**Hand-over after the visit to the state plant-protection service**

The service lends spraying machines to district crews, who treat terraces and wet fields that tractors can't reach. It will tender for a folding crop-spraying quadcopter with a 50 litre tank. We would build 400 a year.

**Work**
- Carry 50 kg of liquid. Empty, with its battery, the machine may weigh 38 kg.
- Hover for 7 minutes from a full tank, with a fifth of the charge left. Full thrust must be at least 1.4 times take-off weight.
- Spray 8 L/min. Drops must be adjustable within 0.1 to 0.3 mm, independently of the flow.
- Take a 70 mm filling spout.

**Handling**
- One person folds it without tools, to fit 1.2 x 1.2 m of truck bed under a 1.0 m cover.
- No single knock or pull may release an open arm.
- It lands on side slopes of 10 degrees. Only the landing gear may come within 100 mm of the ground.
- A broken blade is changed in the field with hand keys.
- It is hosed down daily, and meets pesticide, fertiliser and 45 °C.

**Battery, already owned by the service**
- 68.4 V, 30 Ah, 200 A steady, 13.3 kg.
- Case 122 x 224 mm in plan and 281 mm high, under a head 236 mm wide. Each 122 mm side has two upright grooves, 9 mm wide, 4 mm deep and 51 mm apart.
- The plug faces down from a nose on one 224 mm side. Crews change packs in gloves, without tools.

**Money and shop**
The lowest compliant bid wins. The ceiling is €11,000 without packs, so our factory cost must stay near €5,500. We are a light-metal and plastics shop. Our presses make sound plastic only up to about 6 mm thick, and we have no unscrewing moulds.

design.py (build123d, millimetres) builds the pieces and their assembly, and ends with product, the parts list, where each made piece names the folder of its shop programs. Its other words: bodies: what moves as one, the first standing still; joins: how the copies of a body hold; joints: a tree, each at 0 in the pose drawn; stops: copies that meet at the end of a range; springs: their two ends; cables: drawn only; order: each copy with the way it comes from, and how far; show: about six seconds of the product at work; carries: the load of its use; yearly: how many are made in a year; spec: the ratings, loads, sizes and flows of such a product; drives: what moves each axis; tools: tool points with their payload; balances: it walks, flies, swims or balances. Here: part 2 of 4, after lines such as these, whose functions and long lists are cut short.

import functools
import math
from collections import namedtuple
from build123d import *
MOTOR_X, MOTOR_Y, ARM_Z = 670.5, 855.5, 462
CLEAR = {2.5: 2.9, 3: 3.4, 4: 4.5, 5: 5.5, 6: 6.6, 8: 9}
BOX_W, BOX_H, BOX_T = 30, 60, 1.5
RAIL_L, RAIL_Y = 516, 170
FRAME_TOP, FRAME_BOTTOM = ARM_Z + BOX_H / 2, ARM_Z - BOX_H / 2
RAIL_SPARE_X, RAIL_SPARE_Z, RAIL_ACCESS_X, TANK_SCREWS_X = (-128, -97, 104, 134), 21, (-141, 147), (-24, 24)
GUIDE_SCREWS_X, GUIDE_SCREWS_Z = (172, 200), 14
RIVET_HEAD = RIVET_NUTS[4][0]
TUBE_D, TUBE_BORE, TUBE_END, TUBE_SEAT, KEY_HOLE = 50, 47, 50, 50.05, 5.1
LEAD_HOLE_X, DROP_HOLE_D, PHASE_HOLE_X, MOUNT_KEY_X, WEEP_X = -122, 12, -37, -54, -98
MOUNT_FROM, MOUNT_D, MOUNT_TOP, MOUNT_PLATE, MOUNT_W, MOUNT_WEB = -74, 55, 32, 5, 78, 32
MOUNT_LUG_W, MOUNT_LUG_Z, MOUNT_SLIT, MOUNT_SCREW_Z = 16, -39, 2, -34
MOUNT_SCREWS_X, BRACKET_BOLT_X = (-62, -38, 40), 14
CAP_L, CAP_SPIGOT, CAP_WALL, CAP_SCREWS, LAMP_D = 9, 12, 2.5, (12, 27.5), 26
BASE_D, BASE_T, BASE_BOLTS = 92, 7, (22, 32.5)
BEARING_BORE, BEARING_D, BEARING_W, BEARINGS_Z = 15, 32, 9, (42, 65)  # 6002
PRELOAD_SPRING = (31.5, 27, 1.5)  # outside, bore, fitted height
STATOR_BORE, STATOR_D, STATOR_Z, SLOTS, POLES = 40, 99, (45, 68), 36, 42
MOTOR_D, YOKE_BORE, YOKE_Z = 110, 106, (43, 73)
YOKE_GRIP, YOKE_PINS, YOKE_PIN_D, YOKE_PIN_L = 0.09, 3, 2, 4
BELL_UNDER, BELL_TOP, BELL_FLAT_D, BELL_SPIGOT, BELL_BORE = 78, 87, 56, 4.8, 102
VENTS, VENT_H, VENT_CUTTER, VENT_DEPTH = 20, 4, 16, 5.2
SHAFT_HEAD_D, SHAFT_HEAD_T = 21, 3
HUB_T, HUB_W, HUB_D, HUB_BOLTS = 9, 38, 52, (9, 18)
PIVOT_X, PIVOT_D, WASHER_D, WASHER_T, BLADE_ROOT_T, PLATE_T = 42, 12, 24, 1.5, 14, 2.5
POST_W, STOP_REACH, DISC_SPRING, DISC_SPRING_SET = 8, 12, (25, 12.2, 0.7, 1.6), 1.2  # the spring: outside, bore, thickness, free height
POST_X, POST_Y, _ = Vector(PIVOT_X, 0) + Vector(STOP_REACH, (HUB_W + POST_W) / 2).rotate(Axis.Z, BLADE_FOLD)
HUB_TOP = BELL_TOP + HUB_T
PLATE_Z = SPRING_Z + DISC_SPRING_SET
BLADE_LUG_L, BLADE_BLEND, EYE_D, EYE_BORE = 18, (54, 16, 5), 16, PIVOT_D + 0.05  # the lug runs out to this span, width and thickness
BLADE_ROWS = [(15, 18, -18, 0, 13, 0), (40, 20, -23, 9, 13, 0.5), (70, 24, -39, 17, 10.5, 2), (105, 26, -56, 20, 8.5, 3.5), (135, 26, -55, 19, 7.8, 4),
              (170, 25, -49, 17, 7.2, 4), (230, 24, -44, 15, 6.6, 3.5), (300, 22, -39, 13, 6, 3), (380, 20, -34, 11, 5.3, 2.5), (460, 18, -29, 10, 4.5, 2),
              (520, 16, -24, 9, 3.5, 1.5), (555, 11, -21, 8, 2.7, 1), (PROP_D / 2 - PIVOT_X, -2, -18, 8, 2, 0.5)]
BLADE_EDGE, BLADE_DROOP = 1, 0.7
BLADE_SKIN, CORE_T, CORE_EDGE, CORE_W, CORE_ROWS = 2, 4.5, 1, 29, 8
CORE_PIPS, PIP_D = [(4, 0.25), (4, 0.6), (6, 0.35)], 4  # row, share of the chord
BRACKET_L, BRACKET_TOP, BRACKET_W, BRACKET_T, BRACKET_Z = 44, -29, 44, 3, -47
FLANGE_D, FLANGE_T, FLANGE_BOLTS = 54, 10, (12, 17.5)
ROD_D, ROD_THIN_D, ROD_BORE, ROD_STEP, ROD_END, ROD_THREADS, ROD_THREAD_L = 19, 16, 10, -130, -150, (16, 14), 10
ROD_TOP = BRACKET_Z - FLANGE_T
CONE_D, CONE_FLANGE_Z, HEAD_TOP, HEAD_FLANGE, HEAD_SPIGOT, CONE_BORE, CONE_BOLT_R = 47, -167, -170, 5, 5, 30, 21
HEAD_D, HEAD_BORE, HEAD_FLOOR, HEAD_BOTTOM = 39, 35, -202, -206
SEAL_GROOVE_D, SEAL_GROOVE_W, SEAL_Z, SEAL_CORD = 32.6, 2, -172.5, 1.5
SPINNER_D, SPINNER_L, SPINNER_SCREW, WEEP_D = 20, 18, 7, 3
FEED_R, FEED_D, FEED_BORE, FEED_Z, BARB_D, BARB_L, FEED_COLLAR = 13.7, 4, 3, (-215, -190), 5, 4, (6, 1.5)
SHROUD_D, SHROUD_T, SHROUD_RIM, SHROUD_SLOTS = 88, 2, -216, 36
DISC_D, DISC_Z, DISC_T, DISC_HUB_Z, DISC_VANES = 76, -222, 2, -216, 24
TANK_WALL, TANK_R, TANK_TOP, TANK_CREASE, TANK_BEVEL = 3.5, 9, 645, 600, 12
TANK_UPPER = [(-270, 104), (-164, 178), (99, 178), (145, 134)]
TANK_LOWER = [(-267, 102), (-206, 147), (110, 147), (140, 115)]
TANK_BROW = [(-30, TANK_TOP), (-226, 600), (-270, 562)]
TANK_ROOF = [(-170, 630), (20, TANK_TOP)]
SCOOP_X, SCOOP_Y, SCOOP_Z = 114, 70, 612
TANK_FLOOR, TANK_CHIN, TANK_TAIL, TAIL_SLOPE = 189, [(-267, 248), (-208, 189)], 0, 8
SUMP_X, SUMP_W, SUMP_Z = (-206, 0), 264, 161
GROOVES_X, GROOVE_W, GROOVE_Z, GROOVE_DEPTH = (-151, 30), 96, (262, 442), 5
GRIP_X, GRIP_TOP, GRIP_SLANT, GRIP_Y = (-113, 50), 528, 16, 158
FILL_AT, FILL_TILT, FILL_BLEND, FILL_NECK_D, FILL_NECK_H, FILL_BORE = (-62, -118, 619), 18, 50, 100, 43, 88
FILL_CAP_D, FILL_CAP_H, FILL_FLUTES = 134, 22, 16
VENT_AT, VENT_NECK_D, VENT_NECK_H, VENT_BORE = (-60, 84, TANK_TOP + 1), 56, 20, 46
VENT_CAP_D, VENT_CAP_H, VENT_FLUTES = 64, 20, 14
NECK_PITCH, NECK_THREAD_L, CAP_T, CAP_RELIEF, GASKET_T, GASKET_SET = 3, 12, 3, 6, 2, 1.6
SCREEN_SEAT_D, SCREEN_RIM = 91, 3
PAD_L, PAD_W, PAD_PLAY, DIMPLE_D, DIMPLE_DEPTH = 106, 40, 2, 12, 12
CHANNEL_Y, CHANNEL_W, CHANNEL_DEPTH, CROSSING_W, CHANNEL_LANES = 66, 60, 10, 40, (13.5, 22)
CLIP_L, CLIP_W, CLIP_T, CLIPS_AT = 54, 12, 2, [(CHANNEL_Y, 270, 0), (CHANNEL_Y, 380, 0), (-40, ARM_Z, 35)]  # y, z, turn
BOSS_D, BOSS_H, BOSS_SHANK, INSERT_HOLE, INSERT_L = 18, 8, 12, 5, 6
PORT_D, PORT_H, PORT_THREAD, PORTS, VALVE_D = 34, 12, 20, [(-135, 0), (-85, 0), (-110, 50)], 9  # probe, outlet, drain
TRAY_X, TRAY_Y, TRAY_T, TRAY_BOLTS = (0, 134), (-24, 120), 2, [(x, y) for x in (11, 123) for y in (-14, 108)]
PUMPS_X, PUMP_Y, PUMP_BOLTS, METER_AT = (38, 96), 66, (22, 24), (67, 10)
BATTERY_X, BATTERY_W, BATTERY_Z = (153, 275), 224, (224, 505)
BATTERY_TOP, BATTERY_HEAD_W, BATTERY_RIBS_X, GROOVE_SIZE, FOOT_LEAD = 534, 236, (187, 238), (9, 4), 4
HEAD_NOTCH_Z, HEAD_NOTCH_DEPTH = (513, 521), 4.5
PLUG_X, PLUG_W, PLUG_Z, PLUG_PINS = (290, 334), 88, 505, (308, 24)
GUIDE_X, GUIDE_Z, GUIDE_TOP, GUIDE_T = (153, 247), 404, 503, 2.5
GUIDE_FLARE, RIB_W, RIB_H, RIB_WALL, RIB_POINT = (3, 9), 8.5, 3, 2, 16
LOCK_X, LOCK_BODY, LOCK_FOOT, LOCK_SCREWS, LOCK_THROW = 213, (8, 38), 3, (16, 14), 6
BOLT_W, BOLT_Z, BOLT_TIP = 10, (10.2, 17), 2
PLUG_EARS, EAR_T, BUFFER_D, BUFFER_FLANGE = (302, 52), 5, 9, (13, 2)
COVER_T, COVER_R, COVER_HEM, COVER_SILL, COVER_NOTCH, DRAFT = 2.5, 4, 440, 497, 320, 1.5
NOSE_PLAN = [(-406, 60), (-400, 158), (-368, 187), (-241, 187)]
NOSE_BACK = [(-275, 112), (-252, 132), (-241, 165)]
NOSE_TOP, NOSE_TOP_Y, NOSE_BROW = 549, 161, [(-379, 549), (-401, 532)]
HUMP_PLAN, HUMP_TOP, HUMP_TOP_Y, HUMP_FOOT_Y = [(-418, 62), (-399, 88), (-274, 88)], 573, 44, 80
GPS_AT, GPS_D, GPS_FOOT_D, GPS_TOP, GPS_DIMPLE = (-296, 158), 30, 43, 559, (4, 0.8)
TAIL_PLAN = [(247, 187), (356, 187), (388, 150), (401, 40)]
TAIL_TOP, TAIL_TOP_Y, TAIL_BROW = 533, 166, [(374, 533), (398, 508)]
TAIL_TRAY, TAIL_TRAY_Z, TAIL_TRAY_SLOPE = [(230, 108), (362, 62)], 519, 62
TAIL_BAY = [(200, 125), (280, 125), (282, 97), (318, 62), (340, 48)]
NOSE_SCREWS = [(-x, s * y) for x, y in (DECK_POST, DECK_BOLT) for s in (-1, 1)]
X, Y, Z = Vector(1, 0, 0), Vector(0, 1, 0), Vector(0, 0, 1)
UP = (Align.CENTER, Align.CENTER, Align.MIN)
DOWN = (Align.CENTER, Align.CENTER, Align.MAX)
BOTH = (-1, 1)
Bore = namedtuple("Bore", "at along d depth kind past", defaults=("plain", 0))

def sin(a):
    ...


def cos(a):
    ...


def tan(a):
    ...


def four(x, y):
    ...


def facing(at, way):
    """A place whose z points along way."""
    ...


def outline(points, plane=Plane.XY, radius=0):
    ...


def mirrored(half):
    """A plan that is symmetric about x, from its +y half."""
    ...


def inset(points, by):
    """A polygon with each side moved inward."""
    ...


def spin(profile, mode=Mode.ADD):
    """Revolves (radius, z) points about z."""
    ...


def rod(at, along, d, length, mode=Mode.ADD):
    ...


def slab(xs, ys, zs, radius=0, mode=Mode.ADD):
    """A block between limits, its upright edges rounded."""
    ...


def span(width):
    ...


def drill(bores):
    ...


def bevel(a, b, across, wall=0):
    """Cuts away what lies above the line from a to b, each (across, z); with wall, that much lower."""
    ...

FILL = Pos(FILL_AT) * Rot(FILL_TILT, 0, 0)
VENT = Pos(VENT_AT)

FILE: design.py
def make_tube_cap():
    """Its shoulder is on z = 0; the ribs guard the lamp. Two ears are screwed to the mount, so that the drip valve can be reached."""
    r, bore, t, (y, z) = TUBE_D / 2, TUBE_BORE / 2 - 0.15, CAP_WALL, CAP_SCREWS
    with BuildPart() as part:
        spin([(LAMP_D / 2, 0), (bore - t, 0), (bore - t + 0.3, -CAP_SPIGOT), (bore - 0.15, -CAP_SPIGOT), (bore, 0), (r + 1, 0), (r + 0.8, CAP_L - 2), (r, CAP_L),
              (r - 1.2, CAP_L), (r - 1.5, t), (LAMP_D / 2, t)])
        with BuildSketch(Plane.XY.offset(t)):
            with PolarLocations((LAMP_D / 2 + r + 2) / 2, 4, start_angle=45):
                Rectangle(r - LAMP_D / 2 - 4, 2)
        extrude(amount=CAP_L - t - 1, taper=DRAFT)
        with BuildSketch():
            with Locations(*[(-z, s * y) for s in BOTH]):
                Circle(4)
                with Locations((2.5, 0)):
                    Rectangle(5, 8)
                Circle(CLEAR[3] / 2, mode=Mode.SUBTRACT)
        extrude(amount=t)
    return part.part


def make_arm_lamp():
    with BuildPart() as part:
        spin([(0, -6), (LAMP_D / 2 - 0.03, -6), (LAMP_D / 2 - 0.03, 2.5), (LAMP_D / 2 + 2, 2.5), (LAMP_D / 2 + 2, 5), (9, 8), (0, 9)])
        fillet(part.edges().filter_by(GeomType.CIRCLE).sort_by(Axis.Z)[-1], 10)
    return part.part


VALVE_IN, VALVE_OUT = Vector(-24, 0, 0), Vector(0.8, -1.7, -15)


def make_drip_valve():
    """An angle valve right over the drop rod. Its coil and plunger unscrew toward the tube's cap, with the hoses left on."""
    with BuildPart() as part:
        slab((-10, 10), (-10, TUBE_BORE / 2), (-7, 7), 2)
        rod((-30, 0, 0), X, TUBE_BORE, 60, Mode.INTERSECT)
        rod((8, 0, 0), X, 18, 26)
        rod(VALVE_IN, X, 13, 16)
        rod(VALVE_OUT, Z, 11, 10)
        drill([Bore((0, TUBE_BORE / 2, 0), -Y, 4, 7.5), Bore(VALVE_IN, X, 8.2, 10), Bore(VALVE_OUT, Z, 6.2, 10)])
    return part.part


# ---------------------------------------------------------------- rotor drive
def base_profile():
    """The lower bearing is pressed in and takes the thrust; the upper one slides, on a wave spring."""
    seat, slide, top, bottom, r = BEARING_D / 2 - 0.005, BEARING_D / 2 + 0.01, BEARINGS_Z[1] + BEARING_W, MOUNT_TOP, STATOR_BORE / 2 - 0.02
    ledge = BEARINGS_Z[1] - PRELOAD_SPRING[2]
    outside = [(BASE_D / 2, bottom), (BASE_D / 2, bottom + BASE_T - 1), (BASE_D / 2 - 1, bottom + BASE_T), (r + 3, bottom + BASE_T), (r + 3, STATOR_Z[0]),
               (r, STATOR_Z[0]), (r, top - 0.5), (r - 0.5, top)]
    upper = [(slide + 0.5, top), (slide, top - 0.5), (slide, ledge), (BEARING_D / 2 - 2.5, ledge)]
    lower = [(BEARING_D / 2 - 2.5, BEARINGS_Z[0] + BEARING_W), (seat, BEARINGS_Z[0] + BEARING_W), (seat, BEARINGS_Z[0] - 1), (seat + 1, BEARINGS_Z[0] - 2), (seat + 1, bottom + 3),
             (BASE_D / 2 - 17, bottom + 3), (BASE_D / 2 - 17, bottom)]
    return outside, upper, lower


def base_holes():
    return [Bore((x, y, MOUNT_TOP), Z, 5, BASE_T, "tap") for x, y in four(*BASE_BOLTS)] + [Bore((PHASE_HOLE_X, 0, MOUNT_TOP), Z, DROP_HOLE_D, BASE_T)]


def make_motor_base():
    with BuildPart() as part:
        spin(sum(base_profile(), []))
        drill(base_holes())
    return part.part


def make_stator():
    """Laminations on a spoked carrier."""
    with BuildPart() as part:
        with BuildSketch(Plane.XY.offset(STATOR_Z[0])):
            Circle(37)
            with PolarLocations(STATOR_D / 2 - 7, SLOTS):
                Rectangle(13, 3.4)
            with PolarLocations(STATOR_D / 2 - 0.7, SLOTS):
                Rectangle(1.2, 6.4)
            Circle(32, mode=Mode.SUBTRACT)
            Circle(STATOR_BORE / 2 + 3)
            with PolarLocations(27.5, 6):
                Rectangle(11, 3)
            Circle(STATOR_BORE / 2, mode=Mode.SUBTRACT)
        extrude(amount=STATOR_Z[1] - STATOR_Z[0])
    return part.part


def make_winding():
    """A coil round each tooth, and the ring that links them."""
    height, middle = STATOR_Z[1] - STATOR_Z[0], sum(STATOR_Z) / 2
    with BuildPart() as coil:
        with BuildSketch(Plane.YZ.offset(38)):
            Rectangle(6.2, height + 7)
            Rectangle(3.4, height, mode=Mode.SUBTRACT)
        extrude(amount=9.5)
    with BuildPart() as part:
        with Locations((0, 0, middle)):
            with PolarLocations(0, SLOTS):
                add(coil.part)
        spin([(36, STATOR_Z[0] - 4.5), (40, STATOR_Z[0] - 4.5), (40, STATOR_Z[0] - 2), (36, STATOR_Z[0] - 2)])
    return part.part


def make_magnet_ring():
    bore = STATOR_D / 2 + 0.6
    with BuildPart() as part:
        with BuildSketch(Plane.XY.offset(STATOR_Z[0])):
            Circle(YOKE_BORE / 2 - 0.03)
            Circle(bore, mode=Mode.SUBTRACT)
            with PolarLocations(bore, POLES):
                Rectangle(4.4, 1.2, mode=Mode.SUBTRACT)
        extrude(amount=STATOR_Z[1] - STATOR_Z[0])
    return part.part


def yoke_pins():
    """Drilled with the yoke pressed on the bell."""
    ways = [Vector(cos(360 * k / YOKE_PINS), sin(360 * k / YOKE_PINS)) for k in range(YOKE_PINS)]
    return [Bore(out * MOTOR_D / 2 + Z * (YOKE_Z[1] - BELL_SPIGOT / 2), -out, YOKE_PIN_D - 0.02, YOKE_PIN_L + 0.2, "ream") for out in ways]


def make_rotor_yoke():
    with BuildPart() as part:
        rod((0, 0, YOKE_Z[0]), Z, MOTOR_D, YOKE_Z[1] - YOKE_Z[0])
        rod((0, 0, YOKE_Z[0]), Z, YOKE_BORE, YOKE_Z[1] - YOKE_Z[0], Mode.SUBTRACT)
        chamfer(part.edges().filter_by(GeomType.CIRCLE), 0.3)
        drill(yoke_pins())
    return part.part


def bell_profile():
    r, spigot, low = MOTOR_D / 2, (YOKE_BORE + YOKE_GRIP) / 2, YOKE_Z[1] - BELL_SPIGOT
    top = [(BELL_FLAT_D / 2, BELL_TOP), (r - 1.5, BELL_UNDER + 2.5), (r, BELL_UNDER + 1)]
    rim = [(r, YOKE_Z[1]), (spigot, YOKE_Z[1]), (spigot, low + 0.3), (spigot - 0.3, low)]
    inside = [(BELL_BORE / 2, low), (BELL_BORE / 2, BELL_UNDER), (BEARING_BORE / 2, BELL_UNDER), (BEARING_BORE / 2, BELL_TOP)]
    return top, rim, inside


def bell_holes():
    return [Bore((x, y, BELL_UNDER), Z, 5, BELL_TOP - BELL_UNDER, "tap") for x, y in four(*HUB_BOLTS)]


def make_rotor_bell():
    """The vents lie above the spigot, which stays a whole ring. The yoke is pressed on it with retaining compound, and pinned; heat tightens the fit."""
    with BuildPart() as part:
        spin(sum(bell_profile(), []))
        with Locations((0, 0, BELL_UNDER)):
            with PolarLocations((MOTOR_D + VENT_CUTTER) / 2 - VENT_DEPTH, VENTS):
                Cylinder(VENT_CUTTER / 2, VENT_H, align=DOWN, mode=Mode.SUBTRACT)
        drill(bell_holes() + yoke_pins())
    return part.part


def shaft_profile():
    """From its foot: the bearings' journal, the bell's press seat, the head that centres the hub."""
    r, foot, head, top = BEARING_BORE / 2, BEARINGS_Z[0] + 0.3, SHAFT_HEAD_D / 2 - 0.02, BELL_TOP + SHAFT_HEAD_T
    return [(r - 0.5, foot), (r + 0.003, foot + 0.5), (r + 0.003, BELL_UNDER), (r + 0.02, BELL_UNDER + 0.5), (r + 0.02, BELL_TOP), (head, BELL_TOP), (head, top - 0.5), (head - 0.5, top)]


def shaft_hole():
    return Bore((0, 0, shaft_profile()[0][1]), Z, 6, 14, "tap", 3)


def make_motor_shaft():
    profile = shaft_profile()
    with BuildPart() as part:
        spin([(0, profile[0][1]), *profile, (0, profile[-1][1])])
        drill([shaft_hole()])
    return part.part


SPACER = (19, BEARING_BORE + 0.2, BEARINGS_Z[1] - BEARINGS_Z[0] - BEARING_W)
PIVOT_BUSH = (PIVOT_D - 0.05, 8.2, PLATE_Z - HUB_TOP)


def make_bearing_spacer():
    return sleeve(*SPACER, 0.3)


def make_pivot_bush():
    return sleeve(*PIVOT_BUSH, 0.3)


def hub_holes():
    holes = [Bore((x, y, HUB_TOP), -Z, CLEAR[5], HUB_T) for x, y in four(*HUB_BOLTS)]
    holes += [Bore((s * PIVOT_X, 0, HUB_TOP), -Z, 8, HUB_T, "tap") for s in BOTH]
    return holes + [Bore((s * POST_X, 0, PLATE_Z), -Z, 4, 9, "tap", 3) for s in BOTH] + [Bore((0, 0, HUB_TOP), -Z, SHAFT_HEAD_D, HUB_T, "ream")]


def make_propeller_hub():
    """The posts carry the top plate and stop the folded blades."""
    with BuildPart() as part:
        with BuildSketch(Plane.XY.offset(BELL_TOP)) as plan:
            SlotCenterToCenter(2 * PIVOT_X, HUB_W)
            Circle(HUB_D / 2)
            fillet([v for v in plan.vertices() if abs(v.X) < HUB_D / 2 and abs(v.Y) > 1], 8)
        extrude(amount=HUB_T)
        with BuildSketch(Plane.XY.offset(HUB_TOP)):
            with GridLocations(2 * POST_X, 0, 2, 1):
                SlotCenterToCenter(2 * POST_Y, POST_W, rotation=90)
        extrude(amount=PLATE_Z - HUB_TOP)
        drill(hub_holes())
    return part.part


def hub_plate_plan():
    with BuildSketch() as plan:
        SlotCenterToCenter(2 * PIVOT_X, HUB_W - 2)
        SlotOverall(26, 10, mode=Mode.SUBTRACT)
        for x, size in ((PIVOT_X, 8.2), (POST_X, CLEAR[4])):
            with GridLocations(2 * x, 0, 2, 1):
                Circle(size / 2, mode=Mode.SUBTRACT)
    return plan.sketch


def make_hub_plate():
    with BuildPart() as part:
        extrude(hub_plate_plan(), amount=PLATE_T)
    return part.part


def blade_point(row, s, side):
    """The point at share s of the chord: on the upper face (1), the lower (-1) or the camber line (0)."""
    x, lead, trail, pitch, thick, camber = row
    y = lead + (trail - lead) * s
    half = (1.3 * (thick - BLADE_EDGE / 3) * math.sqrt(s) * (1 - s) + BLADE_EDGE / 2 * s) * side
    return Vector(x, y, y * tan(pitch) - x * tan(BLADE_DROOP) + 4 * camber * s * (1 - s) + half)


def blade_section(row):
    steps = range(-8, 9)
    points = [blade_point(row, (k / 8) ** 2, math.copysign(1, k)) for k in steps]
    return Face(Wire([Edge.make_spline(points, parameters=[k + 8.0 for k in steps]), Edge.make_line(points[-1], points[0])]))


@functools.cache
def blade_form():
    (reach, width, thick), top, half = BLADE_BLEND, BLADE_ROOT_T / 2, HUB_W / 2
    ends = [outline([(-w, 0), (h * tan(1) - w, -h), (w - h * tan(1), -h), (w, 0), (w - h * tan(1), h), (h * tan(1) - w, h)], Plane.YZ.offset(x))
            for x, w, h in ((BLADE_LUG_L, half, top), (reach, width / 2, thick / 2))]
    with BuildPart() as part:
        spin([(0, -top), (half - top * tan(1), -top), (half, 0), (half - top * tan(1), top), (0, top)])
        split(bisect_by=Plane.YZ, keep=Keep.BOTTOM)
        extrude(ends[0], amount=-BLADE_LUG_L)
        loft(ends, ruled=True)
        loft([blade_section(row) for row in BLADE_ROWS])
    return part.part


def core_section(row):
    """A plate on the camber line, which thins out under an even skin."""

    def half(s):
        return min(CORE_T / 2, (blade_point(row, s, 1) - blade_point(row, s, 0)).Z - BLADE_SKIN)

    lead, *_, trail = (n / 100 for n in range(7, 100) if half(n / 100) >= CORE_EDGE / 2)
    shares = [lead + (trail - lead) * (1 - cos(22.5 * k)) / 2 for k in range(9)]
    upper, lower = ([blade_point(row, s, 0) + Z * side * half(s) for s in shares] for side in (1, -1))
    return Face(Wire([Edge.make_spline(upper), Edge.make_line(upper[-1], lower[-1]), Edge.make_spline(lower[::-1]), Edge.make_line(lower[0], upper[0])]))


@functools.cache
def core_form():
    """Its pips reach through the skin, and hold it in the second mould."""
    r, corner = CORE_W / 2, CORE_W / 2 * tan(22.5)
    with BuildPart() as part:
        extrude(outline(mirrored([(-r, corner), (-corner, r), (BLADE_LUG_L + 2, r), (BLADE_LUG_L + 10, r - 4)])), amount=CORE_T / 2, both=True)
        loft([core_section(row) for row in BLADE_ROWS[:CORE_ROWS]], ruled=True)
        with Locations(*[facing(blade_point(BLADE_ROWS[row], s, 0), Z * side) for row, s in CORE_PIPS for side in BOTH]):
            Cone(PIP_D / 2, PIP_D / 2 - 0.5, BLADE_ROOT_T / 2, align=UP)
    return part.part


def make_blade_eye():
    """Knurled, and moulded in."""
    return sleeve(EYE_D, EYE_BORE, BLADE_ROOT_T)


@functools.cache
def make_blade_core_ccw():
    """The first shot, of the same nylon: the root is too thick to set without voids in one."""
    with BuildPart() as part:
        add(core_form())
        add(blade_form(), mode=Mode.INTERSECT)
        Hole(EYE_D / 2)
    return part.part


def make_blade_core_cw():
    with BuildPart() as part:
        add(mirror(make_blade_core_ccw(), Plane.XZ, mode=Mode.PRIVATE))
    return part.part


@functools.cache
def make_blade_ccw():
    with BuildPart() as part:
        add(blade_form())
        add(core_form(), mode=Mode.SUBTRACT)
        Hole(EYE_D / 2)
    return part.part


def make_blade_cw():
    with BuildPart() as part:
        add(mirror(make_blade_ccw(), Plane.XZ, mode=Mode.PRIVATE))
    return part.part


# ---------------------------------------------------------------- drop rod and atomizer
def bracket_section():
    cheek, t, floor = MOUNT_LUG_W / 2, BRACKET_T, BRACKET_Z + BRACKET_T
    half = [(cheek, floor), (cheek, BRACKET_TOP), (cheek + t, BRACKET_TOP), (cheek + t, floor), (BRACKET_W / 2, floor), (BRACKET_W / 2, BRACKET_Z)]
    return outline(half + [(-y, z) for y, z in half[::-1]], Plane.YZ, 0.6)


def bracket_holes():
    reach = MOUNT_LUG_W / 2 + BRACKET_T
    holes = [Bore((s * BRACKET_BOLT_X, -reach, MOUNT_SCREW_Z), Y, CLEAR[4], 2 * reach) for s in BOTH]
    return holes + [Bore((x, y, BRACKET_Z), Z, d, BRACKET_T) for x, y, d in [(0, 0, 12)] + [(*p, CLEAR[4]) for p in four(*FLANGE_BOLTS)]]


def make_rod_bracket():
    with BuildPart() as part:
        extrude(bracket_section(), amount=BRACKET_L / 2, both=True)
        drill(bracket_holes())
    return part.part


def flange_holes():
    return [Bore((x, y, BRACKET_Z), -Z, 4, FLANGE_T, "tap") for x, y in four(*FLANGE_BOLTS)]


def flange_profile():
    r = FLANGE_D / 2
    return [(r - 1.5, ROD_TOP), (r, ROD_TOP + 1.5), (r, BRACKET_Z)]


def make_rod_flange():
    with BuildPart() as part:
        spin([(ROD_THREADS[0] / 2, ROD_TOP), *flange_profile(), (ROD_THREADS[0] / 2, BRACKET_Z)])
        drill(flange_holes())
    return part.part


def rod_end(d, shoulder, way):
    """A fine thread with its relief, from the tip to the shoulder."""
    tip, r = shoulder + way * ROD_THREAD_L, d / 2
    return [(r - 0.7, tip), (r, tip - way * 0.7), (r, shoulder + way * 2), (r - 0.7, shoulder + way * 2), (r - 0.7, shoulder)]


def make_drop_rod():
    top, foot = rod_end(ROD_THREADS[0], ROD_TOP, 1), rod_end(ROD_THREADS[1], ROD_END, -1)
    with BuildPart() as part:
        spin([(ROD_BORE / 2, top[0][1]), *top, (ROD_D / 2, ROD_TOP), (ROD_D / 2, ROD_STEP + 2), (ROD_THIN_D / 2, ROD_STEP), (ROD_THIN_D / 2, ROD_END),
              *foot[::-1], (ROD_BORE / 2, foot[0][1])])
    return part.part


CONE_BOLTS = four(CONE_BOLT_R * cos(45), CONE_BOLT_R * sin(45))


def cone_profile():
    r, spigot, low, tapped = CONE_D / 2, HEAD_BORE / 2 - 0.03, HEAD_TOP - HEAD_SPIGOT, ROD_THREADS[1] / 2
    top = [(10, ROD_END), (18, CONE_FLANGE_Z), (r - 0.5, CONE_FLANGE_Z), (r, CONE_FLANGE_Z - 0.5)]
    outside = [(r, HEAD_TOP), (spigot, HEAD_TOP), (spigot, low + 0.5), (spigot - 0.3, low)]
    inside = [(CONE_BORE / 2, low), (CONE_BORE / 2, CONE_FLANGE_Z), (tapped + 3, ROD_END - 8), (tapped, ROD_END - 8), (tapped, ROD_END)]
    return top, outside, inside


def cone_holes():
    return [Bore((x, y, CONE_FLANGE_Z), -Z, CLEAR[2.5], CONE_FLANGE_Z - HEAD_TOP) for x, y in CONE_BOLTS]


def make_atomizer_cone():
    with BuildPart() as part:
        spin(sum(cone_profile(), []))
        with Locations((0, 0, SEAL_Z)):
            add(sleeve(HEAD_BORE, SEAL_GROOVE_D, SEAL_GROOVE_W).moved(Pos(0, 0, -SEAL_GROOVE_W / 2)), mode=Mode.SUBTRACT)
        drill(cone_holes())
    return part.part


def head_holes():
    """For the motor's screws, the feed tube, and a weep that shows a leak."""
    holes = [(0, s * SPINNER_SCREW, CLEAR[3]) for s in BOTH] + [(FEED_R, 0, FEED_D + 0.05), (-FEED_R, 0, WEEP_D)]
    return [Bore((x, y, HEAD_BOTTOM), Z, d, HEAD_FLOOR - HEAD_BOTTOM) for x, y, d in holes]


def head_threads():
    return [Bore((x, y, HEAD_TOP), -Z, 2.5, HEAD_FLANGE, "tap") for x, y in CONE_BOLTS]


def head_profile():
    r, flange, bore = HEAD_D / 2, CONE_D / 2, HEAD_BORE / 2
    outside = [(r - 0.5, HEAD_BOTTOM), (r, HEAD_BOTTOM + 0.5), (r, HEAD_TOP - HEAD_FLANGE), (flange, HEAD_TOP - HEAD_FLANGE), (flange, HEAD_TOP)]
    return outside, [(bore + 0.3, HEAD_TOP), (bore, HEAD_TOP - 0.8), (bore, HEAD_FLOOR), (4, HEAD_FLOOR), (4, HEAD_BOTTOM)]


def make_atomizer_housing():
    with BuildPart() as part:
        spin(sum(head_profile(), []))
        drill(head_holes() + head_threads())
    return part.part


def feed_profile():
    """From the barb's tip down; the collar stands on the housing's floor."""
    (low, top), r, (collar, height) = FEED_Z, FEED_D / 2, FEED_COLLAR
    return [(r - 0.1, top), (BARB_D / 2, top - BARB_L), (r, top - BARB_L), (r, HEAD_FLOOR + height), (collar / 2, HEAD_FLOOR + height), (collar / 2, HEAD_FLOOR), (r, HEAD_FLOOR), (r, low)]


def make_feed_tube():
    """A nipple for 6 x 4 polyurethane hose, which is pushed over the barb before the nipple is bonded in."""
    with BuildPart() as part:
        spin([(FEED_BORE / 2, FEED_Z[1]), *feed_profile(), (FEED_BORE / 2, FEED_Z[0])])
    return part.part


def make_atomizer_motor():
    with BuildPart() as part:
        rod((0, 0, HEAD_FLOOR), Z, SPINNER_D, SPINNER_L)
        chamfer(part.edges().sort_by(Axis.Z)[-1], 2)
        rod((0, 0, HEAD_FLOOR), -Z, 7.95, 2)
        drill([Bore((0, 0, HEAD_FLOOR - 2), Z, 6.05, SPINNER_L - 1)] + [Bore((0, s * SPINNER_SCREW, HEAD_FLOOR), Z, 3, 5.5) for s in BOTH])
    return part.part


def make_atomizer_shaft():
    with BuildPart() as part:
        rod((0, 0, DISC_HUB_Z), Z, 6, HEAD_FLOOR + SPINNER_L - 3 - DISC_HUB_Z)
        rod((0, 0, DISC_HUB_Z), -Z, 4, DISC_HUB_Z - DISC_Z + 6)
        slab((1.5, 3), span(6), (DISC_Z - 6, DISC_HUB_Z), mode=Mode.SUBTRACT)
    return part.part


def shroud_underside():
    r, t, top = SHROUD_D / 2, SHROUD_T, HEAD_BOTTOM
    return [(r - t, SHROUD_RIM), (r - t - 0.3, top - 6.8), (r - 4, top - 3 - t), (r - 15.5, top - 3 - t), (r - 20.5, top - t), (3.6, top - t)]


def make_atomizer_shroud():
    r, seat, t, top = SHROUD_D / 2, HEAD_D / 2 + 0.1, SHROUD_T, HEAD_BOTTOM
    with BuildPart() as part:
        spin([(3.6, top), (seat, top), (seat + 0.2, top + 6), (seat + 2, top + 6), (seat + 2.6, top), (r - 20, top), (r - 15, top - 3), (r - 3, top - 3), (r - 0.3, top - 6), (r, SHROUD_RIM),
              *shroud_underside()])
        with Locations((r - 8, 0, top - 3 - t)):  # rinsing nipple
            Cone(4, 3.7, 9, align=UP)
            Cone(2, 2.2, 9, align=UP, mode=Mode.SUBTRACT)
        with Locations((0, 0, top - 3 - t)):
            with PolarLocations(r - 8, SHROUD_SLOTS - 3, start_angle=720 / SHROUD_SLOTS, angular_range=360 - 1080 / SHROUD_SLOTS):
                Box(5, 2, t, align=UP, mode=Mode.SUBTRACT)
        drill([b._replace(at=Vector(b.at) - Z * t, d=b.d + 0.2, depth=t) for b in head_holes()])
    return part.part


def make_atomizer_disc():
    r, top = DISC_D / 2, DISC_Z + DISC_T
    with BuildPart() as part:
        with BuildSketch(Plane.XY.offset(DISC_Z)):
            Circle(r)
            with PolarLocations(r, DISC_VANES, start_angle=180 / DISC_VANES):
                Circle(2.5, mode=Mode.SUBTRACT)
        extrude(amount=DISC_T)
        with Locations((0, 0, top)):
            Cone(4.5, 4.3, DISC_HUB_Z - top, align=UP)
            with PolarLocations(r - 11, DISC_VANES):
                Box(20, 1.2, 2.5, align=UP)
        with BuildSketch(Plane.XY.offset(DISC_Z)):
            Circle(2.05)
            with Locations((1.55, 0)):
                Rectangle(2, 5, align=(Align.MIN, Align.CENTER), mode=Mode.SUBTRACT)
        extrude(amount=DISC_HUB_Z - DISC_Z, mode=Mode.SUBTRACT)
    return part.part


# ---------------------------------------------------------------- tank
@functools.cache
def tank_shoulder(t):
    """Drawn a corner radius small, and grown, which rounds every edge."""
    r, plan = TANK_R, inset(mirrored(TANK_UPPER), TANK_R)
    with BuildPart() as part:
        extrude(outline(plan, Plane.XY.offset(FRAME_TOP + r)), amount=TANK_CREASE - FRAME_TOP - r)
        extrude(outline(plan, Plane.XY.offset(TANK_CREASE)), amount=TANK_TOP - r - TANK_CREASE, taper=TANK_BEVEL)
        for a, b in zip(TANK_BROW, TANK_BROW[1:]):
            bevel(a, b, X, r)
        bevel(*TANK_ROOF, Y, r)
        add(tank_scoop(r), mode=Mode.SUBTRACT)
        add(fill_trough(r), mode=Mode.SUBTRACT)
        offset(amount=r - t, kind=Kind.ARC)
    return part.part


def fill_trough(t):
    """The slanted seat of the filler neck, blended into the top."""
    seat = FILL_NECK_D / 2 + 3
    with BuildPart() as part:
        with BuildSketch(Plane(FILL * Rot(90, 0, 0))):
            with Locations((0, FILL_BLEND)):
                SlotCenterToCenter(2 * seat, 2 * (FILL_BLEND + t))
        extrude(amount=FILL_NECK_D, both=True)
    return part.part


def tank_belly(t):
    (x0, z0), (x1, z1) = TANK_CHIN
    side = [(x0 - 20, TANK_CREASE), (x0 - 20, z0 + 20 * (z0 - z1) / (x1 - x0)), (x1, z1), (TANK_TAIL, TANK_FLOOR), (TANK_TAIL + 200, TANK_FLOOR + 200 * tan(TAIL_SLOPE)), (200, TANK_CREASE)]
    with BuildPart() as part:
        extrude(outline(inset(mirrored(TANK_LOWER), t), Plane.XY.offset(SUMP_Z)), amount=FRAME_TOP + 30 - SUMP_Z)
        extrude(outline(inset(side, t), Plane.XZ), amount=200, both=True, mode=Mode.INTERSECT)
        fillet([e for e in part.edges() if e.center().Z < FRAME_TOP], TANK_R - t)
    return part.part


def tank_ledge(t):
    """Inside, the wall runs round the corner between belly and shoulder."""
    with BuildPart() as part:
        extrude(outline(inset(mirrored(TANK_LOWER), t), Plane.XY.offset(FRAME_TOP + 0.3 * t), TANK_R - t), amount=t, taper=-45)
        slab((TANK_LOWER[1][0] + 9, TANK_LOWER[2][0] + 22), span(2 * RAIL_Y), (FRAME_TOP, TANK_CREASE), mode=Mode.INTERSECT)
        add(tank_shoulder(t).moved(Pos(0, 0, -0.6 * t)), mode=Mode.INTERSECT)
    return part.part


def tank_scoop(t):
    """Room for the hand on the battery."""
    with BuildPart() as part:
        plan = inset(mirrored([(SCOOP_X, SCOOP_Y), (SCOOP_X + 60, SCOOP_Y + 40)]), -t)
        extrude(outline(plan, Plane.XY.offset(SCOOP_Z - t)), amount=70)
        fillet(part.edges(), 6 + t)
    return part.part


def mound(plane, length, width, radius, height, slope, grow, edge=0):
    """A low mound with sloping sides on a plane, grown on all sides by grow."""
    more = grow * tan((90 - slope) / 2) + (grow + 3) * tan(slope)
    with BuildPart() as part:
        with BuildSketch(plane.offset(-3)):
            RectangleRounded(length + 2 * more, width + 2 * more, radius + more)
        extrude(amount=height + grow + 3, taper=slope)
        if edge:
            fillet(part.faces().sort_by(Axis(plane.origin, plane.z_dir))[-1].edges(), edge + abs(grow))
    return part.part


def tank_grip(side, t):
    (x0, x1), low = GRIP_X, FRAME_TOP - GRIP_SLANT
    slant = GRIP_SLANT ** 2 / (GRIP_TOP - FRAME_TOP)
    shape = inset([(x0 - slant, low), (x1 + slant, low), (x1 - GRIP_SLANT, GRIP_TOP), (x0 + GRIP_SLANT, GRIP_TOP)], -t)
    with BuildPart() as part:
        extrude(outline(shape, Plane.XZ.offset(-side * (GRIP_Y - t))), amount=50, dir=Y * side)
        fillet(part.edges(), 6 + t)
    return part.part


def tank_dimple(t):
    with BuildPart() as part:
        Cone(DIMPLE_D / 2 + t, DIMPLE_D / 2 - 1 + t, DIMPLE_DEPTH + t, align=UP)
        fillet(part.edges().sort_by(Axis.Z)[-1], 1 + t)
    return part.part


CHANNEL_X, PAD_Y = TANK_LOWER[-1][0] - CHANNEL_DEPTH, RAIL_Y - BOX_W / 2 - PAD_PLAY


def tank_channels(t):
    """The hoses lie in the back wall, clear of the battery: up a rebate, round a bay, and across in a channel. All three run out at the side, so that the mould draws."""
    back, rise, edge = TANK_LOWER[-1][0], ARM_Z - SUMP_Z, CHANNEL_Y - CHANNEL_W / 2
    return [mound(Plane((back, (start + RAIL_Y) / 2, z), x_dir=Y, z_dir=-X), RAIL_Y - start + 6, high + 6, 8, CHANNEL_DEPTH, 10, t, 2)
            for start, z, high in ((edge, ARM_Z - rise / 2, rise), (-RAIL_Y, ARM_Z, CROSSING_W), (edge - 10, ARM_Z - 18, CROSSING_W + 4))]


@functools.cache
def tank_form(t=0):
    """The outside of the tank, or with t the room within a wall of that thickness."""
    half = TANK_LOWER[1][1]
    with BuildPart() as part:
        add(tank_shoulder(t))
        for side in BOTH:
            add(tank_grip(side, t), mode=Mode.SUBTRACT)
        with Locations(VENT * Pos(0, 0, -t)):
            Cone(VENT_NECK_D / 2 + 43 - t / 3, VENT_NECK_D / 2 + 3 - t / 3, 26, align=DOWN)
        add(tank_belly(t))
        if t:
            add(tank_ledge(t))
        add(mound(Plane((sum(SUMP_X) / 2, 0, TANK_FLOOR + 2), x_dir=X, z_dir=-Z), SUMP_X[1] - SUMP_X[0] - 16, SUMP_W, 45, TANK_FLOOR + 2 - SUMP_Z, 50, -t))
        for side in BOTH:
            for x in GROOVES_X:
                wall = Plane((x, side * half, sum(GROOVE_Z) / 2), x_dir=X, z_dir=Y * -side)
                add(mound(wall, GROOVE_W, GROOVE_Z[1] - GROOVE_Z[0], 22, GROOVE_DEPTH, 55, t), mode=Mode.SUBTRACT)
            add(mound(Plane((0, side * (half - 2), ARM_Z), x_dir=X, z_dir=Y * side), PAD_L, PAD_W, 12, PAD_Y - half + 2, 30, -t))  # leads the tank between the rails
            for x in TANK_SCREWS_X:  # loose seats for the screws that keep it down
                add(facing((x, side * PAD_Y, ARM_Z), Y * -side) * tank_dimple(t), mode=Mode.SUBTRACT)
        for channel in tank_channels(t):
            add(channel, mode=Mode.SUBTRACT)
    return part.part


def tank_ports():
    return [Bore((x, y, SUMP_Z), Z, PORT_THREAD + 2, TANK_WALL) for x, y in PORTS]


def make_tank():
    with BuildPart() as part:
        add(tank_form())
        add(tank_form(TANK_WALL), mode=Mode.SUBTRACT)
        for place, bore in ((FILL, FILL_BORE), (VENT, VENT_BORE)):
            with Locations(place):
                Cylinder(bore / 2, 4 * TANK_WALL, mode=Mode.SUBTRACT)
        drill(tank_ports())
    return part.part


def neck_profile(d, bore, height, seat=0):
    """From the mouth down: thread, relief, the foot that is spin-welded to the tank; then up the bore, to the screen's seat."""
    r, end, ledge = d / 2, height - NECK_THREAD_L, height - SCREEN_RIM
    mouth = [(bore / 2, ledge), (seat / 2, ledge), (seat / 2, height)] if seat else [(bore / 2, height)]
    return [(r - 2, height), (r, height - 2), (r, end), (r - 2, end), (r - 2, 3), (r + 2, 3), (r + 2, 0), (bore / 2, 0), *mouth]


def make_filler_neck():
    with BuildPart() as part:
        spin(neck_profile(FILL_NECK_D, FILL_BORE, FILL_NECK_H, SCREEN_SEAT_D))
    return part.part


def make_vent_neck():
    with BuildPart() as part:
        spin(neck_profile(VENT_NECK_D, VENT_BORE, VENT_NECK_H))
    return part.part


def cap_shell(d, height, flutes):
    """A fluted, still solid blank for a cup whose ceiling will be on z = 0."""
    low = CAP_T - height
    with BuildPart() as part:
        spin([(0, CAP_T), (d / 2 - 3, CAP_T), (d / 2 - 0.5, CAP_T - 2), (d / 2, low), (0, low)])
        reach = math.pi * d / flutes * 0.4
        with Locations((0, 0, low)):
            with PolarLocations(d / 2 + reach - 1.2, flutes, start_angle=180 / flutes):
                Cone(reach, reach + 0.8, height, align=UP, mode=Mode.SUBTRACT)
    return part.part


def make_fill_cap(core=None):
    """core: the moulded bore, before its thread is cut."""
    r, low, thread = FILL_CAP_D / 2, CAP_T - FILL_CAP_H, FILL_NECK_D / 2
    with BuildPart() as part:
        add(cap_shell(FILL_CAP_D, FILL_CAP_H, FILL_FLUTES))
        spin([(r - 3.8, low), (r - 4.4, 0), (thread + 2.6, 0), (thread + 2.2, low)], Mode.SUBTRACT)
        spin(cap_bore(FILL_NECK_D, low, core), Mode.SUBTRACT)
        with BuildSketch(Plane.XY.offset(CAP_T)):
            SlotOverall(FILL_CAP_D - 14, 38)
            Circle(7, mode=Mode.SUBTRACT)
        extrude(amount=1)
    return part.part


def cap_bore(d, low, core):
    if core:
        return [(0, 0), (core / 2 - 0.3, 0), (core / 2, low), (0, low)]
    return [(0, 0), (d / 2, 0), (d / 2, low), (0, low)]

def make_vent_cap(core=None):
    with BuildPart() as part:
        add(cap_shell(VENT_CAP_D, VENT_CAP_H, VENT_FLUTES))
        spin(cap_bore(VENT_NECK_D, CAP_T - VENT_CAP_H, core), Mode.SUBTRACT)
        Hole(VALVE_D / 2)
    return part.part


def make_vent_valve():
    """Lets in 10 L/min of air at 0.2 kPa."""
    r, bore = VALVE_D / 2, 2.2
    with BuildPart() as part:
        spin([(bore, CAP_T + 1), (r + 2, CAP_T + 1), (r + 2, CAP_T), (r, CAP_T), (r, 0), (r + 0.6, 0), (r + 0.6, -0.5), (bore + 1, -8), (bore, -8)])
    return part.part


FILL_GASKET, VENT_GASKET = (FILL_NECK_D + 0.6, FILL_BORE), (VENT_NECK_D + 0.6, VENT_BORE)


def make_fill_gasket():
    return sleeve(*FILL_GASKET, GASKET_T)


def make_vent_gasket():
    return sleeve(*VENT_GASKET, GASKET_T)


def make_fill_screen():
    """A mesh basket that hangs by its rim in the neck."""
    r, rim = FILL_BORE / 2 - 0.3, SCREEN_SEAT_D / 2 - 0.3
    with BuildPart() as part:
        spin([(rim, 0), (rim, -SCREEN_RIM), (r, -SCREEN_RIM), (r, -10), (r - 2, -10), (r - 9, -90), (0, -90), (0, -89), (r - 10, -89), (r - 3, -9), (r - 2, 0)])
        with Locations((0, 0, -50)):
            with PolarLocations(r - 6, 36):
                Box(12, 1, 64, mode=Mode.SUBTRACT)
    return part.part


def boss_profile():
    return [(BOSS_SHANK / 2 - 0.5, BOSS_H), (BOSS_SHANK / 2, BOSS_H - 0.5), (BOSS_SHANK / 2, 2), (BOSS_D / 2, 2), (BOSS_D / 2, 0)]


def make_tank_boss():
    """Spin-welded on by its flat face, z = 0."""
    with BuildPart() as part:
        spin([(INSERT_HOLE / 2, BOSS_H), *boss_profile(), (INSERT_HOLE / 2, 0)])
    return part.part


def port_profile():
    r = PORT_D / 2
    return [(r - 4, PORT_H), (r - 3, PORT_H - 1), (r - 3, 3), (r, 3), (r, 0)]


def make_tank_port():
    with BuildPart() as part:
        spin([(PORT_THREAD / 2, PORT_H), *port_profile(), (PORT_THREAD / 2, 0)])
    return part.part


def make_outlet_filter():
    """Its seat is on z = 0, and its mesh finger stands in the sump."""
    with BuildPart() as part:
        with BuildSketch():
            RegularPolygon(13, 6, major_radius=False)
        extrude(amount=6)
        rod((0, 0, 0), -Z, PORT_THREAD, PORT_H)
        rod((0, 0, 0), -Z, 16, 50)
        rod((0, 0, 6), Z, 20, 20)
        rod((0, 0, 16), -X, 18, 26)
        drill([Bore((0, 0, 21), -Z, 12, 71), Bore((-26, 0, 16), X, 12.2, 26)])
        drill([Bore((-8, 0, z), X, 6, 16) for z in (-20, -30, -40)])
    return part.part


def make_level_probe():
    with BuildPart() as part:
        with BuildSketch():
            RegularPolygon(13, 6, major_radius=False)
        extrude(amount=6)
        rod((0, 0, 0), -Z, PORT_THREAD, PORT_H)
        rod((0, 0, 0), -Z, 12, 70)
        rod((0, 0, 6), Z, 12, 6)
    return part.part


def make_drain_valve():
    """A quarter-turn cock with a spout."""
    with BuildPart() as part:
        with BuildSketch():
            RegularPolygon(13, 6, major_radius=False)
        extrude(amount=6)
        rod((0, 0, 0), -Z, PORT_THREAD, PORT_H)
        rod((0, 0, 6), Z, 22, 18)
        rod((0, 0, 24), Z, 14, 8)
        rod((0, 0, 15), Y, 10, 17)
        slab(span(34), (17, 23), (12, 18), 2)
        drill([Bore((0, 0, -PORT_H), Z, 11, PORT_H + 10), Bore((0, 0, 32), -Z, 11, 12)])
    return part.part


def hose_clip_plan():
    with BuildSketch() as plan:
        SlotOverall(CLIP_L, CLIP_W)
        Circle(CLEAR[4] / 2, mode=Mode.SUBTRACT)
    return plan.sketch


def make_hose_clip():
    """A turn-button on a boss, which keeps the hoses in their channel."""
    return plate(hose_clip_plan(), CLIP_T)


def pump_bolts():
    return [(px + x, PUMP_Y + y) for px in PUMPS_X for x, y in four(*PUMP_BOLTS)]


def meter_bolts():
    return [(METER_AT[0] + s * 16, METER_AT[1]) for s in BOTH]


def tray_plan():
    with BuildSketch() as plan:
        add(outline([(TRAY_X[0], TRAY_Y[0]), (TRAY_X[1], TRAY_Y[0]), (TRAY_X[1], TRAY_Y[1]), (TRAY_X[0], TRAY_Y[1])], radius=10))
        with Locations(*TRAY_BOLTS, *pump_bolts(), *meter_bolts()):
            Circle(CLEAR[4] / 2, mode=Mode.SUBTRACT)
        with Locations(*[(x, PUMP_Y) for x in PUMPS_X]):
            RectangleRounded(28, 70, 8, mode=Mode.SUBTRACT)
    return plan.sketch


def plate(plan, thickness):
    with BuildPart() as part:
        extrude(plan, amount=thickness)
    return part.part


def make_pump_tray():
    return plate(tray_plan(), TRAY_T)


PUMP_IN, PUMP_OUT = (0, -44, -14), (0, -44, -38)


def make_pump():
    """Hangs from its foot, z = 0, with the head toward -y."""
    with BuildPart() as part:
        slab(span(2 * PUMP_BOLTS[0] + 12), span(2 * PUMP_BOLTS[1] + 12), (-8, 0), 5)
        rod((0, 0, -27), Y, 46, 60)
        slab(span(50), (-32, 0), (-50, -4), 6)
        for port in (PUMP_IN, PUMP_OUT):
            rod(port, Y, 18, 14)
        drill([Bore(PUMP_IN, Y, 12, 10), Bore(PUMP_OUT, Y, 8, 10)] + [Bore((x, y, 0), -Z, 4, 7.5) for x, y in four(*PUMP_BOLTS)])
    return part.part


def make_hose_branch():
    """Push-in Y with a stem along -z."""
    with BuildPart() as part:
        rod((0, 0, 0), -Z, 8, 10)
        with BuildSketch():
            SlotCenterToCenter(13, 13)
        extrude(amount=18)
        drill([Bore((s * 6.5, 0, 18), -Z, 8.2, 13) for s in BOTH] + [Bore((0, 0, -10), Z, 6, 17)])
    return part.part


def make_flow_meter():
    """One inlet toward -x, and an outlet toward each pump."""
    with BuildPart() as part:
        slab(span(90), span(22), (-26, 0), 4)
        rod((-57, 0, PUMP_IN[2]), X, 17, 14)
        drill([Bore((-57, 0, PUMP_IN[2]), X, 12.2, 10), Bore((-57, 0, PUMP_IN[2]), X, 9, 95)] + [Bore((x - METER_AT[0], 1, PUMP_IN[2]), Y, 12, 10) for x in PUMPS_X])
        drill([Bore((x - METER_AT[0], 0, 0), -Z, 4, 7.5) for x, y in meter_bolts()])
    return part.part


# ---------------------------------------------------------------- battery bay
def make_battery_case():
    (x0, x1), (z0, z1) = BATTERY_X, BATTERY_Z
    with BuildPart() as part:
        slab(BATTERY_X, span(BATTERY_W), BATTERY_Z, 6)
        with Locations(*[(x, s * BATTERY_W / 2, z0) for x in BATTERY_RIBS_X for s in BOTH]):
            Box(GROOVE_SIZE[0], 2 * GROOVE_SIZE[1], z1 - z0, align=UP, mode=Mode.SUBTRACT)
    return part.part


def make_battery_foot():
    """Its bevels find the guides."""
    (x0, x1), z0 = BATTERY_X, BATTERY_Z[0]
    with BuildPart() as part:
        for xs in ((x0, BATTERY_RIBS_X[0] - 5), (BATTERY_RIBS_X[1] + 5, x1)):
            slab(xs, span(BATTERY_W), (z0 - 9, z0), 6)
        chamfer(part.edges().group_by(Axis.Z)[0], FOOT_LEAD)
        slab(BATTERY_X, span(BATTERY_W - 2 * GROOVE_SIZE[1]), (z0 - 3, z0), 6)
    return part.part


def make_battery_head():
    """Lid with two rims, the handle between them, the switch panel, the plug's nose, a seat for each guide, and a notch for the lock."""
    (x0, x1), z1, half = BATTERY_X, BATTERY_Z[1], BATTERY_HEAD_W / 2
    with BuildPart() as part:
        slab((x0 - 3, x1 + 2), span(BATTERY_HEAD_W), (z1, BATTERY_TOP), 6)
        chamfer(part.edges().group_by(Axis.Z)[-1], 3)
        slab((x0 + 6, x1 + 2), span(BATTERY_HEAD_W - 56), (BATTERY_TOP - 16, BATTERY_TOP), mode=Mode.SUBTRACT)
        slab((x1, PLUG_X[1]), span(PLUG_W), (PLUG_Z, BATTERY_TOP - 8), 8)
        slab((x1 - 28, x1 + 10), span(76), (z1, BATTERY_TOP - 10), 5)
        slab((x1 - 22, x1 + 4), span(52), (BATTERY_TOP - 11, BATTERY_TOP), 3, Mode.SUBTRACT)
        slab((PLUG_X[0] + 6, PLUG_X[1] - 12), span(44), (PLUG_Z, BATTERY_TOP - 2), 5)
        extrude(outline([(-half + 14, BATTERY_TOP), (-half + 30, BATTERY_TOP + 12), (half - 30, BATTERY_TOP + 12), (half - 14, BATTERY_TOP), (half - 27, BATTERY_TOP),
                         (half - 34, BATTERY_TOP + 4), (-half + 34, BATTERY_TOP + 4), (-half + 27, BATTERY_TOP)], Plane.YZ.offset(221)), amount=22)
        for s in BOTH:
            seat = [(s * GUIDE_FACE, z1), (s * GUIDE_FACE, GUIDE_TOP), (s * half, GUIDE_TOP + (half - GUIDE_FACE) * tan(DRAFT)), (s * half, z1)]
            extrude(outline(seat, Plane.YZ.offset(GUIDE_X[0] + 8)), amount=GUIDE_X[1] - GUIDE_X[0] - 16)
            slab((x0 + 4, x1 - 4), (s * half - HEAD_NOTCH_DEPTH, s * half + HEAD_NOTCH_DEPTH), HEAD_NOTCH_Z, mode=Mode.SUBTRACT)
        drill([Bore((x, s * (half - 14), BATTERY_TOP), -Z, 8, 4) for x in (x0 + 8, x1 - 8) for s in BOTH])
        drill([Bore((PLUG_PINS[0], s * PLUG_PINS[1], PLUG_Z), Z, 8.05, 17) for s in BOTH] + [Bore((PLUG_PINS[0], 0, PLUG_Z), Z, 12.2, 9)])
    return part.part


def make_battery_lid():
    with BuildPart() as part:
        slab((BATTERY_X[0] + 7, BATTERY_X[1] - 29), span(BATTERY_HEAD_W - 58), (BATTERY_TOP - 16, BATTERY_TOP - 14), 4)
    return part.part


BUFFER_Z = FRAME_TOP + RIVET_HEAD
EAR_Z = BUFFER_Z + BUFFER_FLANGE[1]


def make_battery_socket():
    """Two pointed 8 mm power pins and the CAN plug between them. Its ears hang in rubber and give 1 mm, so that the guides carry the battery."""
    x, y = PLUG_EARS
    with BuildPart() as part:
        slab(PLUG_X, span(PLUG_W), (EAR_Z, PLUG_Z - 0.5), 5)
        slab((x - 8, x + 8), span(2 * y + 16), (EAR_Z, EAR_Z + EAR_T), 7)
        for s in BOTH:
            rod((PLUG_PINS[0], s * PLUG_PINS[1], PLUG_Z - 1), Z, 8, 16)
        chamfer(part.edges().group_by(Axis.Z)[-1], 2)
        rod((PLUG_PINS[0], 0, PLUG_Z - 1), Z, 12, 9)
        chamfer(part.edges().filter_by_position(Axis.Z, PLUG_Z + 7.9, PLUG_Z + 8.1).filter_by(GeomType.CIRCLE), 1.5)
        drill([Bore((x, s * y, EAR_Z), Z, BUFFER_D, EAR_T) for s in BOTH])
    return part.part


BUFFER_H = EAR_T + 2 * BUFFER_FLANGE[1]


def make_socket_buffer():
    """One half of a rubber bush, with the steel sleeve that the screw clamps bonded in; its flange stands on z = 0."""
    (flange, t), r = BUFFER_FLANGE, CLEAR[4] / 2
    with BuildPart() as part:
        spin([(r, 0), (flange / 2, 0), (flange / 2, t), (BUFFER_D / 2, t), (BUFFER_D / 2, BUFFER_H / 2), (r, BUFFER_H / 2)])
    return part.part


GUIDE_FACE, GUIDE_BACK = BATTERY_W / 2 + 0.5, RAIL_Y - BOX_W / 2
GUIDE_SCREWS = [facing((x, GUIDE_BACK, ARM_Z + s * GUIDE_SCREWS_Z), -Y) for x in GUIDE_SCREWS_X for s in BOTH]


def guide_form(t):
    """Tapers toward the battery, also on top, where the battery's head rests; the mouth is flared."""
    (x0, x1), ends = GUIDE_X, []
    for y in (GUIDE_BACK, GUIDE_FACE + t):
        lean, top = t + (GUIDE_BACK - y) * tan(DRAFT), GUIDE_TOP - t + (y - GUIDE_FACE) * tan(DRAFT)
        ends.append(outline([(x0 + lean, GUIDE_Z + lean), (x1 - lean, GUIDE_Z + lean), (x1 - lean, top), (x0 + lean, top)], Plane.XZ.offset(-y), 6 - t))
    with BuildPart() as part:
        loft(ends)
        bevel((GUIDE_FACE, GUIDE_TOP - GUIDE_FLARE[1]), (GUIDE_FACE + GUIDE_FLARE[0], GUIDE_TOP), Y, t)
    return part.part


def guide_wells():
    with BuildPart() as part:
        with Locations(*GUIDE_SCREWS):
            Cylinder(CLEAR[4] / 2, GUIDE_T, align=UP)
            with Locations((0, 0, GUIDE_T)):
                Cone(4.5, 5.4, GUIDE_BACK - GUIDE_FACE - GUIDE_T, align=UP)
    return part.part


def guide(side):
    """Pointed ribs run in the battery's grooves; the screws lie in wells that reach the rail."""
    half, low, top = RIB_W / 2, GUIDE_Z + 8, GUIDE_TOP - GUIDE_FLARE[1] - 1
    with BuildPart() as part:
        add(guide_form(0))
        add(guide_form(GUIDE_T), mode=Mode.SUBTRACT)
        for x in BATTERY_RIBS_X:
            side_of = [(0.8, top), (half, top - RIB_POINT), (half, low), (half - RIB_WALL, low), (half - RIB_WALL, top - RIB_POINT), (0.7, top - RIB_POINT / 2)]
            rib = [(x + u, z) for u, z in side_of] + [(x - u, z) for u, z in side_of[::-1]]
            extrude(outline(rib, Plane.XZ.offset(-GUIDE_FACE)), amount=RIB_H, dir=-Y)
        with Locations(*GUIDE_SCREWS):
            Cone(6.5, 7.5, GUIDE_BACK - GUIDE_FACE, align=UP)
            Cylinder(3.7, RIVET_HEAD, align=UP, mode=Mode.SUBTRACT)
        add(guide_wells(), mode=Mode.SUBTRACT)
        if side < 0:
            mirror(about=Plane.XZ, mode=Mode.REPLACE)
    return part.part


def make_right_guide():
    return guide(1)


LOCK = Plane((LOCK_X, -GUIDE_FACE, GUIDE_TOP), x_dir=(0, -cos(DRAFT), sin(DRAFT)), z_dir=(0, sin(DRAFT), cos(DRAFT)))  # on the left guide's top; x is the way the bolt draws back


def lock_holes():
    return [Bore(LOCK.from_local_coords((LOCK_SCREWS[0], s * LOCK_SCREWS[1], 0)), -LOCK.z_dir, CLEAR[4], GUIDE_T + 0.1) for s in BOTH]


def make_left_guide():
    with BuildPart() as part:
        add(guide(-1))
        drill(lock_holes())
    return part.part


def make_battery_lock():
    with BuildPart() as part:
        slab(LOCK_BODY, span(2 * LOCK_SCREWS[1] + 12), (0, LOCK_FOOT), 3)
        slab(LOCK_BODY, span(BOLT_W + 6), (0, BOLT_Z[1] + 3))
        slab(LOCK_BODY, span(BOLT_W + 0.2), (BOLT_Z[0] - 0.1, BOLT_Z[1] + 0.1), mode=Mode.SUBTRACT)
        drill([Bore((LOCK_SCREWS[0], s * LOCK_SCREWS[1], 0), Z, CLEAR[4], LOCK_FOOT) for s in BOTH])
    return part.part


def make_lock_bolt():
    """The battery's head pushes its bevel back, and it springs into the notch; a finger draws it by the tab."""
    (z0, z1), end = BOLT_Z, LOCK_BODY[1]
    with BuildPart() as part:
        extrude(outline([(BOLT_TIP, z0), (end + 4, z0), (end + 4, z1 + 12), (end, z1 + 12), (end, z1), (BOLT_TIP + 4.5, z1), (BOLT_TIP, z0 + 0.8)], Plane.XZ), amount=BOLT_W / 2, both=True)
    return part.part


# ---------------------------------------------------------------- covers
def hood(plan, top, slopes, t, bottom=COVER_HEM):
    """A drafted block on a plan, with bevels (from, to, axis) and rounded edges; with t, the room within such a wall."""
    with BuildPart() as part:
        extrude(outline(inset(plan, t), Plane.XY.offset(bottom)), amount=top - t - bottom, taper=DRAFT)
        for a, b, across in slopes:
            bevel(a, b, across, t)
        fillet([e for e in part.edges() if e.center().Z > bottom + 1], COVER_R - t)
    return part.part


def flanks(low, high):
    return [((s * low[0], low[1]), (s * high[0], high[1]), Y) for s in BOTH]


def bay(plan, t):
    """What a cover leaves free on a plan, drafted the other way."""
    with BuildPart() as part:
        loft([outline(inset(plan, -t - rise * tan(DRAFT)), Plane.XY.offset(COVER_HEM + rise)) for rise in (0, 160)])
    return part.part


def antenna_boss(t):
    """Flares out to the cover's top, and runs out in its flank."""
    foot, shoulder = GPS_FOOT_D / 2, NOSE_TOP - 1
    section = inset(mirrored([(COVER_SILL, foot + (shoulder - COVER_SILL) * tan(DRAFT)), (shoulder, foot), (GPS_TOP, GPS_D / 2)]), t)[:3]
    with BuildPart() as part:
        spin([(0, section[0][0]), *[(r, z) for z, r in section], (0, GPS_TOP - t)])
        if not t:
            with Locations((0, 0, GPS_TOP)):
                Cone(GPS_DIMPLE[0] / 4, GPS_DIMPLE[0] / 2, GPS_DIMPLE[1], align=DOWN, mode=Mode.SUBTRACT)
    return part.part


@functools.cache
def nose_form(t=0):
    side = NOSE_PLAN[-1][1] - 2
    with BuildPart() as part:
        add(hood(mirrored(NOSE_PLAN), NOSE_TOP, flanks((side, COVER_SILL), (NOSE_TOP_Y, NOSE_TOP)) + [(*NOSE_BROW, X)], t))
        add(hood(mirrored(HUMP_PLAN[:2] + [(-250, HUMP_PLAN[2][1])]), HUMP_TOP, flanks((HUMP_FOOT_Y, NOSE_TOP + 1), (HUMP_TOP_Y, HUMP_TOP)), t))
        for s in BOTH:
            add(Pos(GPS_AT[0], s * GPS_AT[1], 0) * antenna_boss(t))
        add(bay(mirrored(NOSE_BACK[:2] + [(-236, 180), (-200, 180)]), t), mode=Mode.SUBTRACT)
    return part.part


def sill(end):
    """What a cover's skirt leaves free over the frame and the hinges."""
    notch = [(end * (COVER_NOTCH + 10), COVER_HEM - 1), (end * COVER_NOTCH, COVER_SILL), (end * 200, COVER_SILL), (end * 200, COVER_HEM - 1)]
    with BuildPart() as part:
        extrude(outline(notch, Plane.XZ), amount=220, both=True)
        if end > 0:
            extrude(outline(mirrored([(COVER_NOTCH - 10, TAIL_BAY[-2][1] + 18), (TAIL_BAY[-1][0] + 12, TAIL_BAY[-2][1] + 18)]), Plane.XY.offset(COVER_HEM - 1)), amount=COVER_SILL - COVER_HEM + 1, taper=4)
    return part.part


def nose_wells():
    with BuildPart() as part:
        with Locations(*[(x, y, NOSE_TOP - COVER_T) for x, y in NOSE_SCREWS]):
            Cone(4.2, 4.4, COVER_T, align=UP)
            Cylinder(CLEAR[4] / 2, COVER_T, align=DOWN)
    return part.part


def make_nose_cover():
    with BuildPart() as part:
        add(nose_form())
        add(nose_form(COVER_T), mode=Mode.SUBTRACT)
        with Locations(*[(x, y, NOSE_TOP - COVER_T) for x, y in NOSE_SCREWS]):
            Cone(6, 6.5, COVER_T, align=DOWN)
        add(nose_wells(), mode=Mode.SUBTRACT)
        add(sill(-1), mode=Mode.SUBTRACT)
    return part.part


@functools.cache
def tail_form(t=0):
    side = TAIL_PLAN[0][1] - 2
    floor = inset(mirrored(TAIL_TRAY), -t * tan((90 - TAIL_TRAY_SLOPE) / 2))
    with BuildPart() as part:
        add(hood(mirrored(TAIL_PLAN), TAIL_TOP, flanks((side, COVER_SILL), (TAIL_TOP_Y, TAIL_TOP)) + [(*TAIL_BROW, X)], t))
        extrude(outline(floor, Plane.XY.offset(TAIL_TRAY_Z - t), 12), amount=24, taper=-TAIL_TRAY_SLOPE, mode=Mode.SUBTRACT)
        add(bay(mirrored(TAIL_BAY), t), mode=Mode.SUBTRACT)
    return part.part
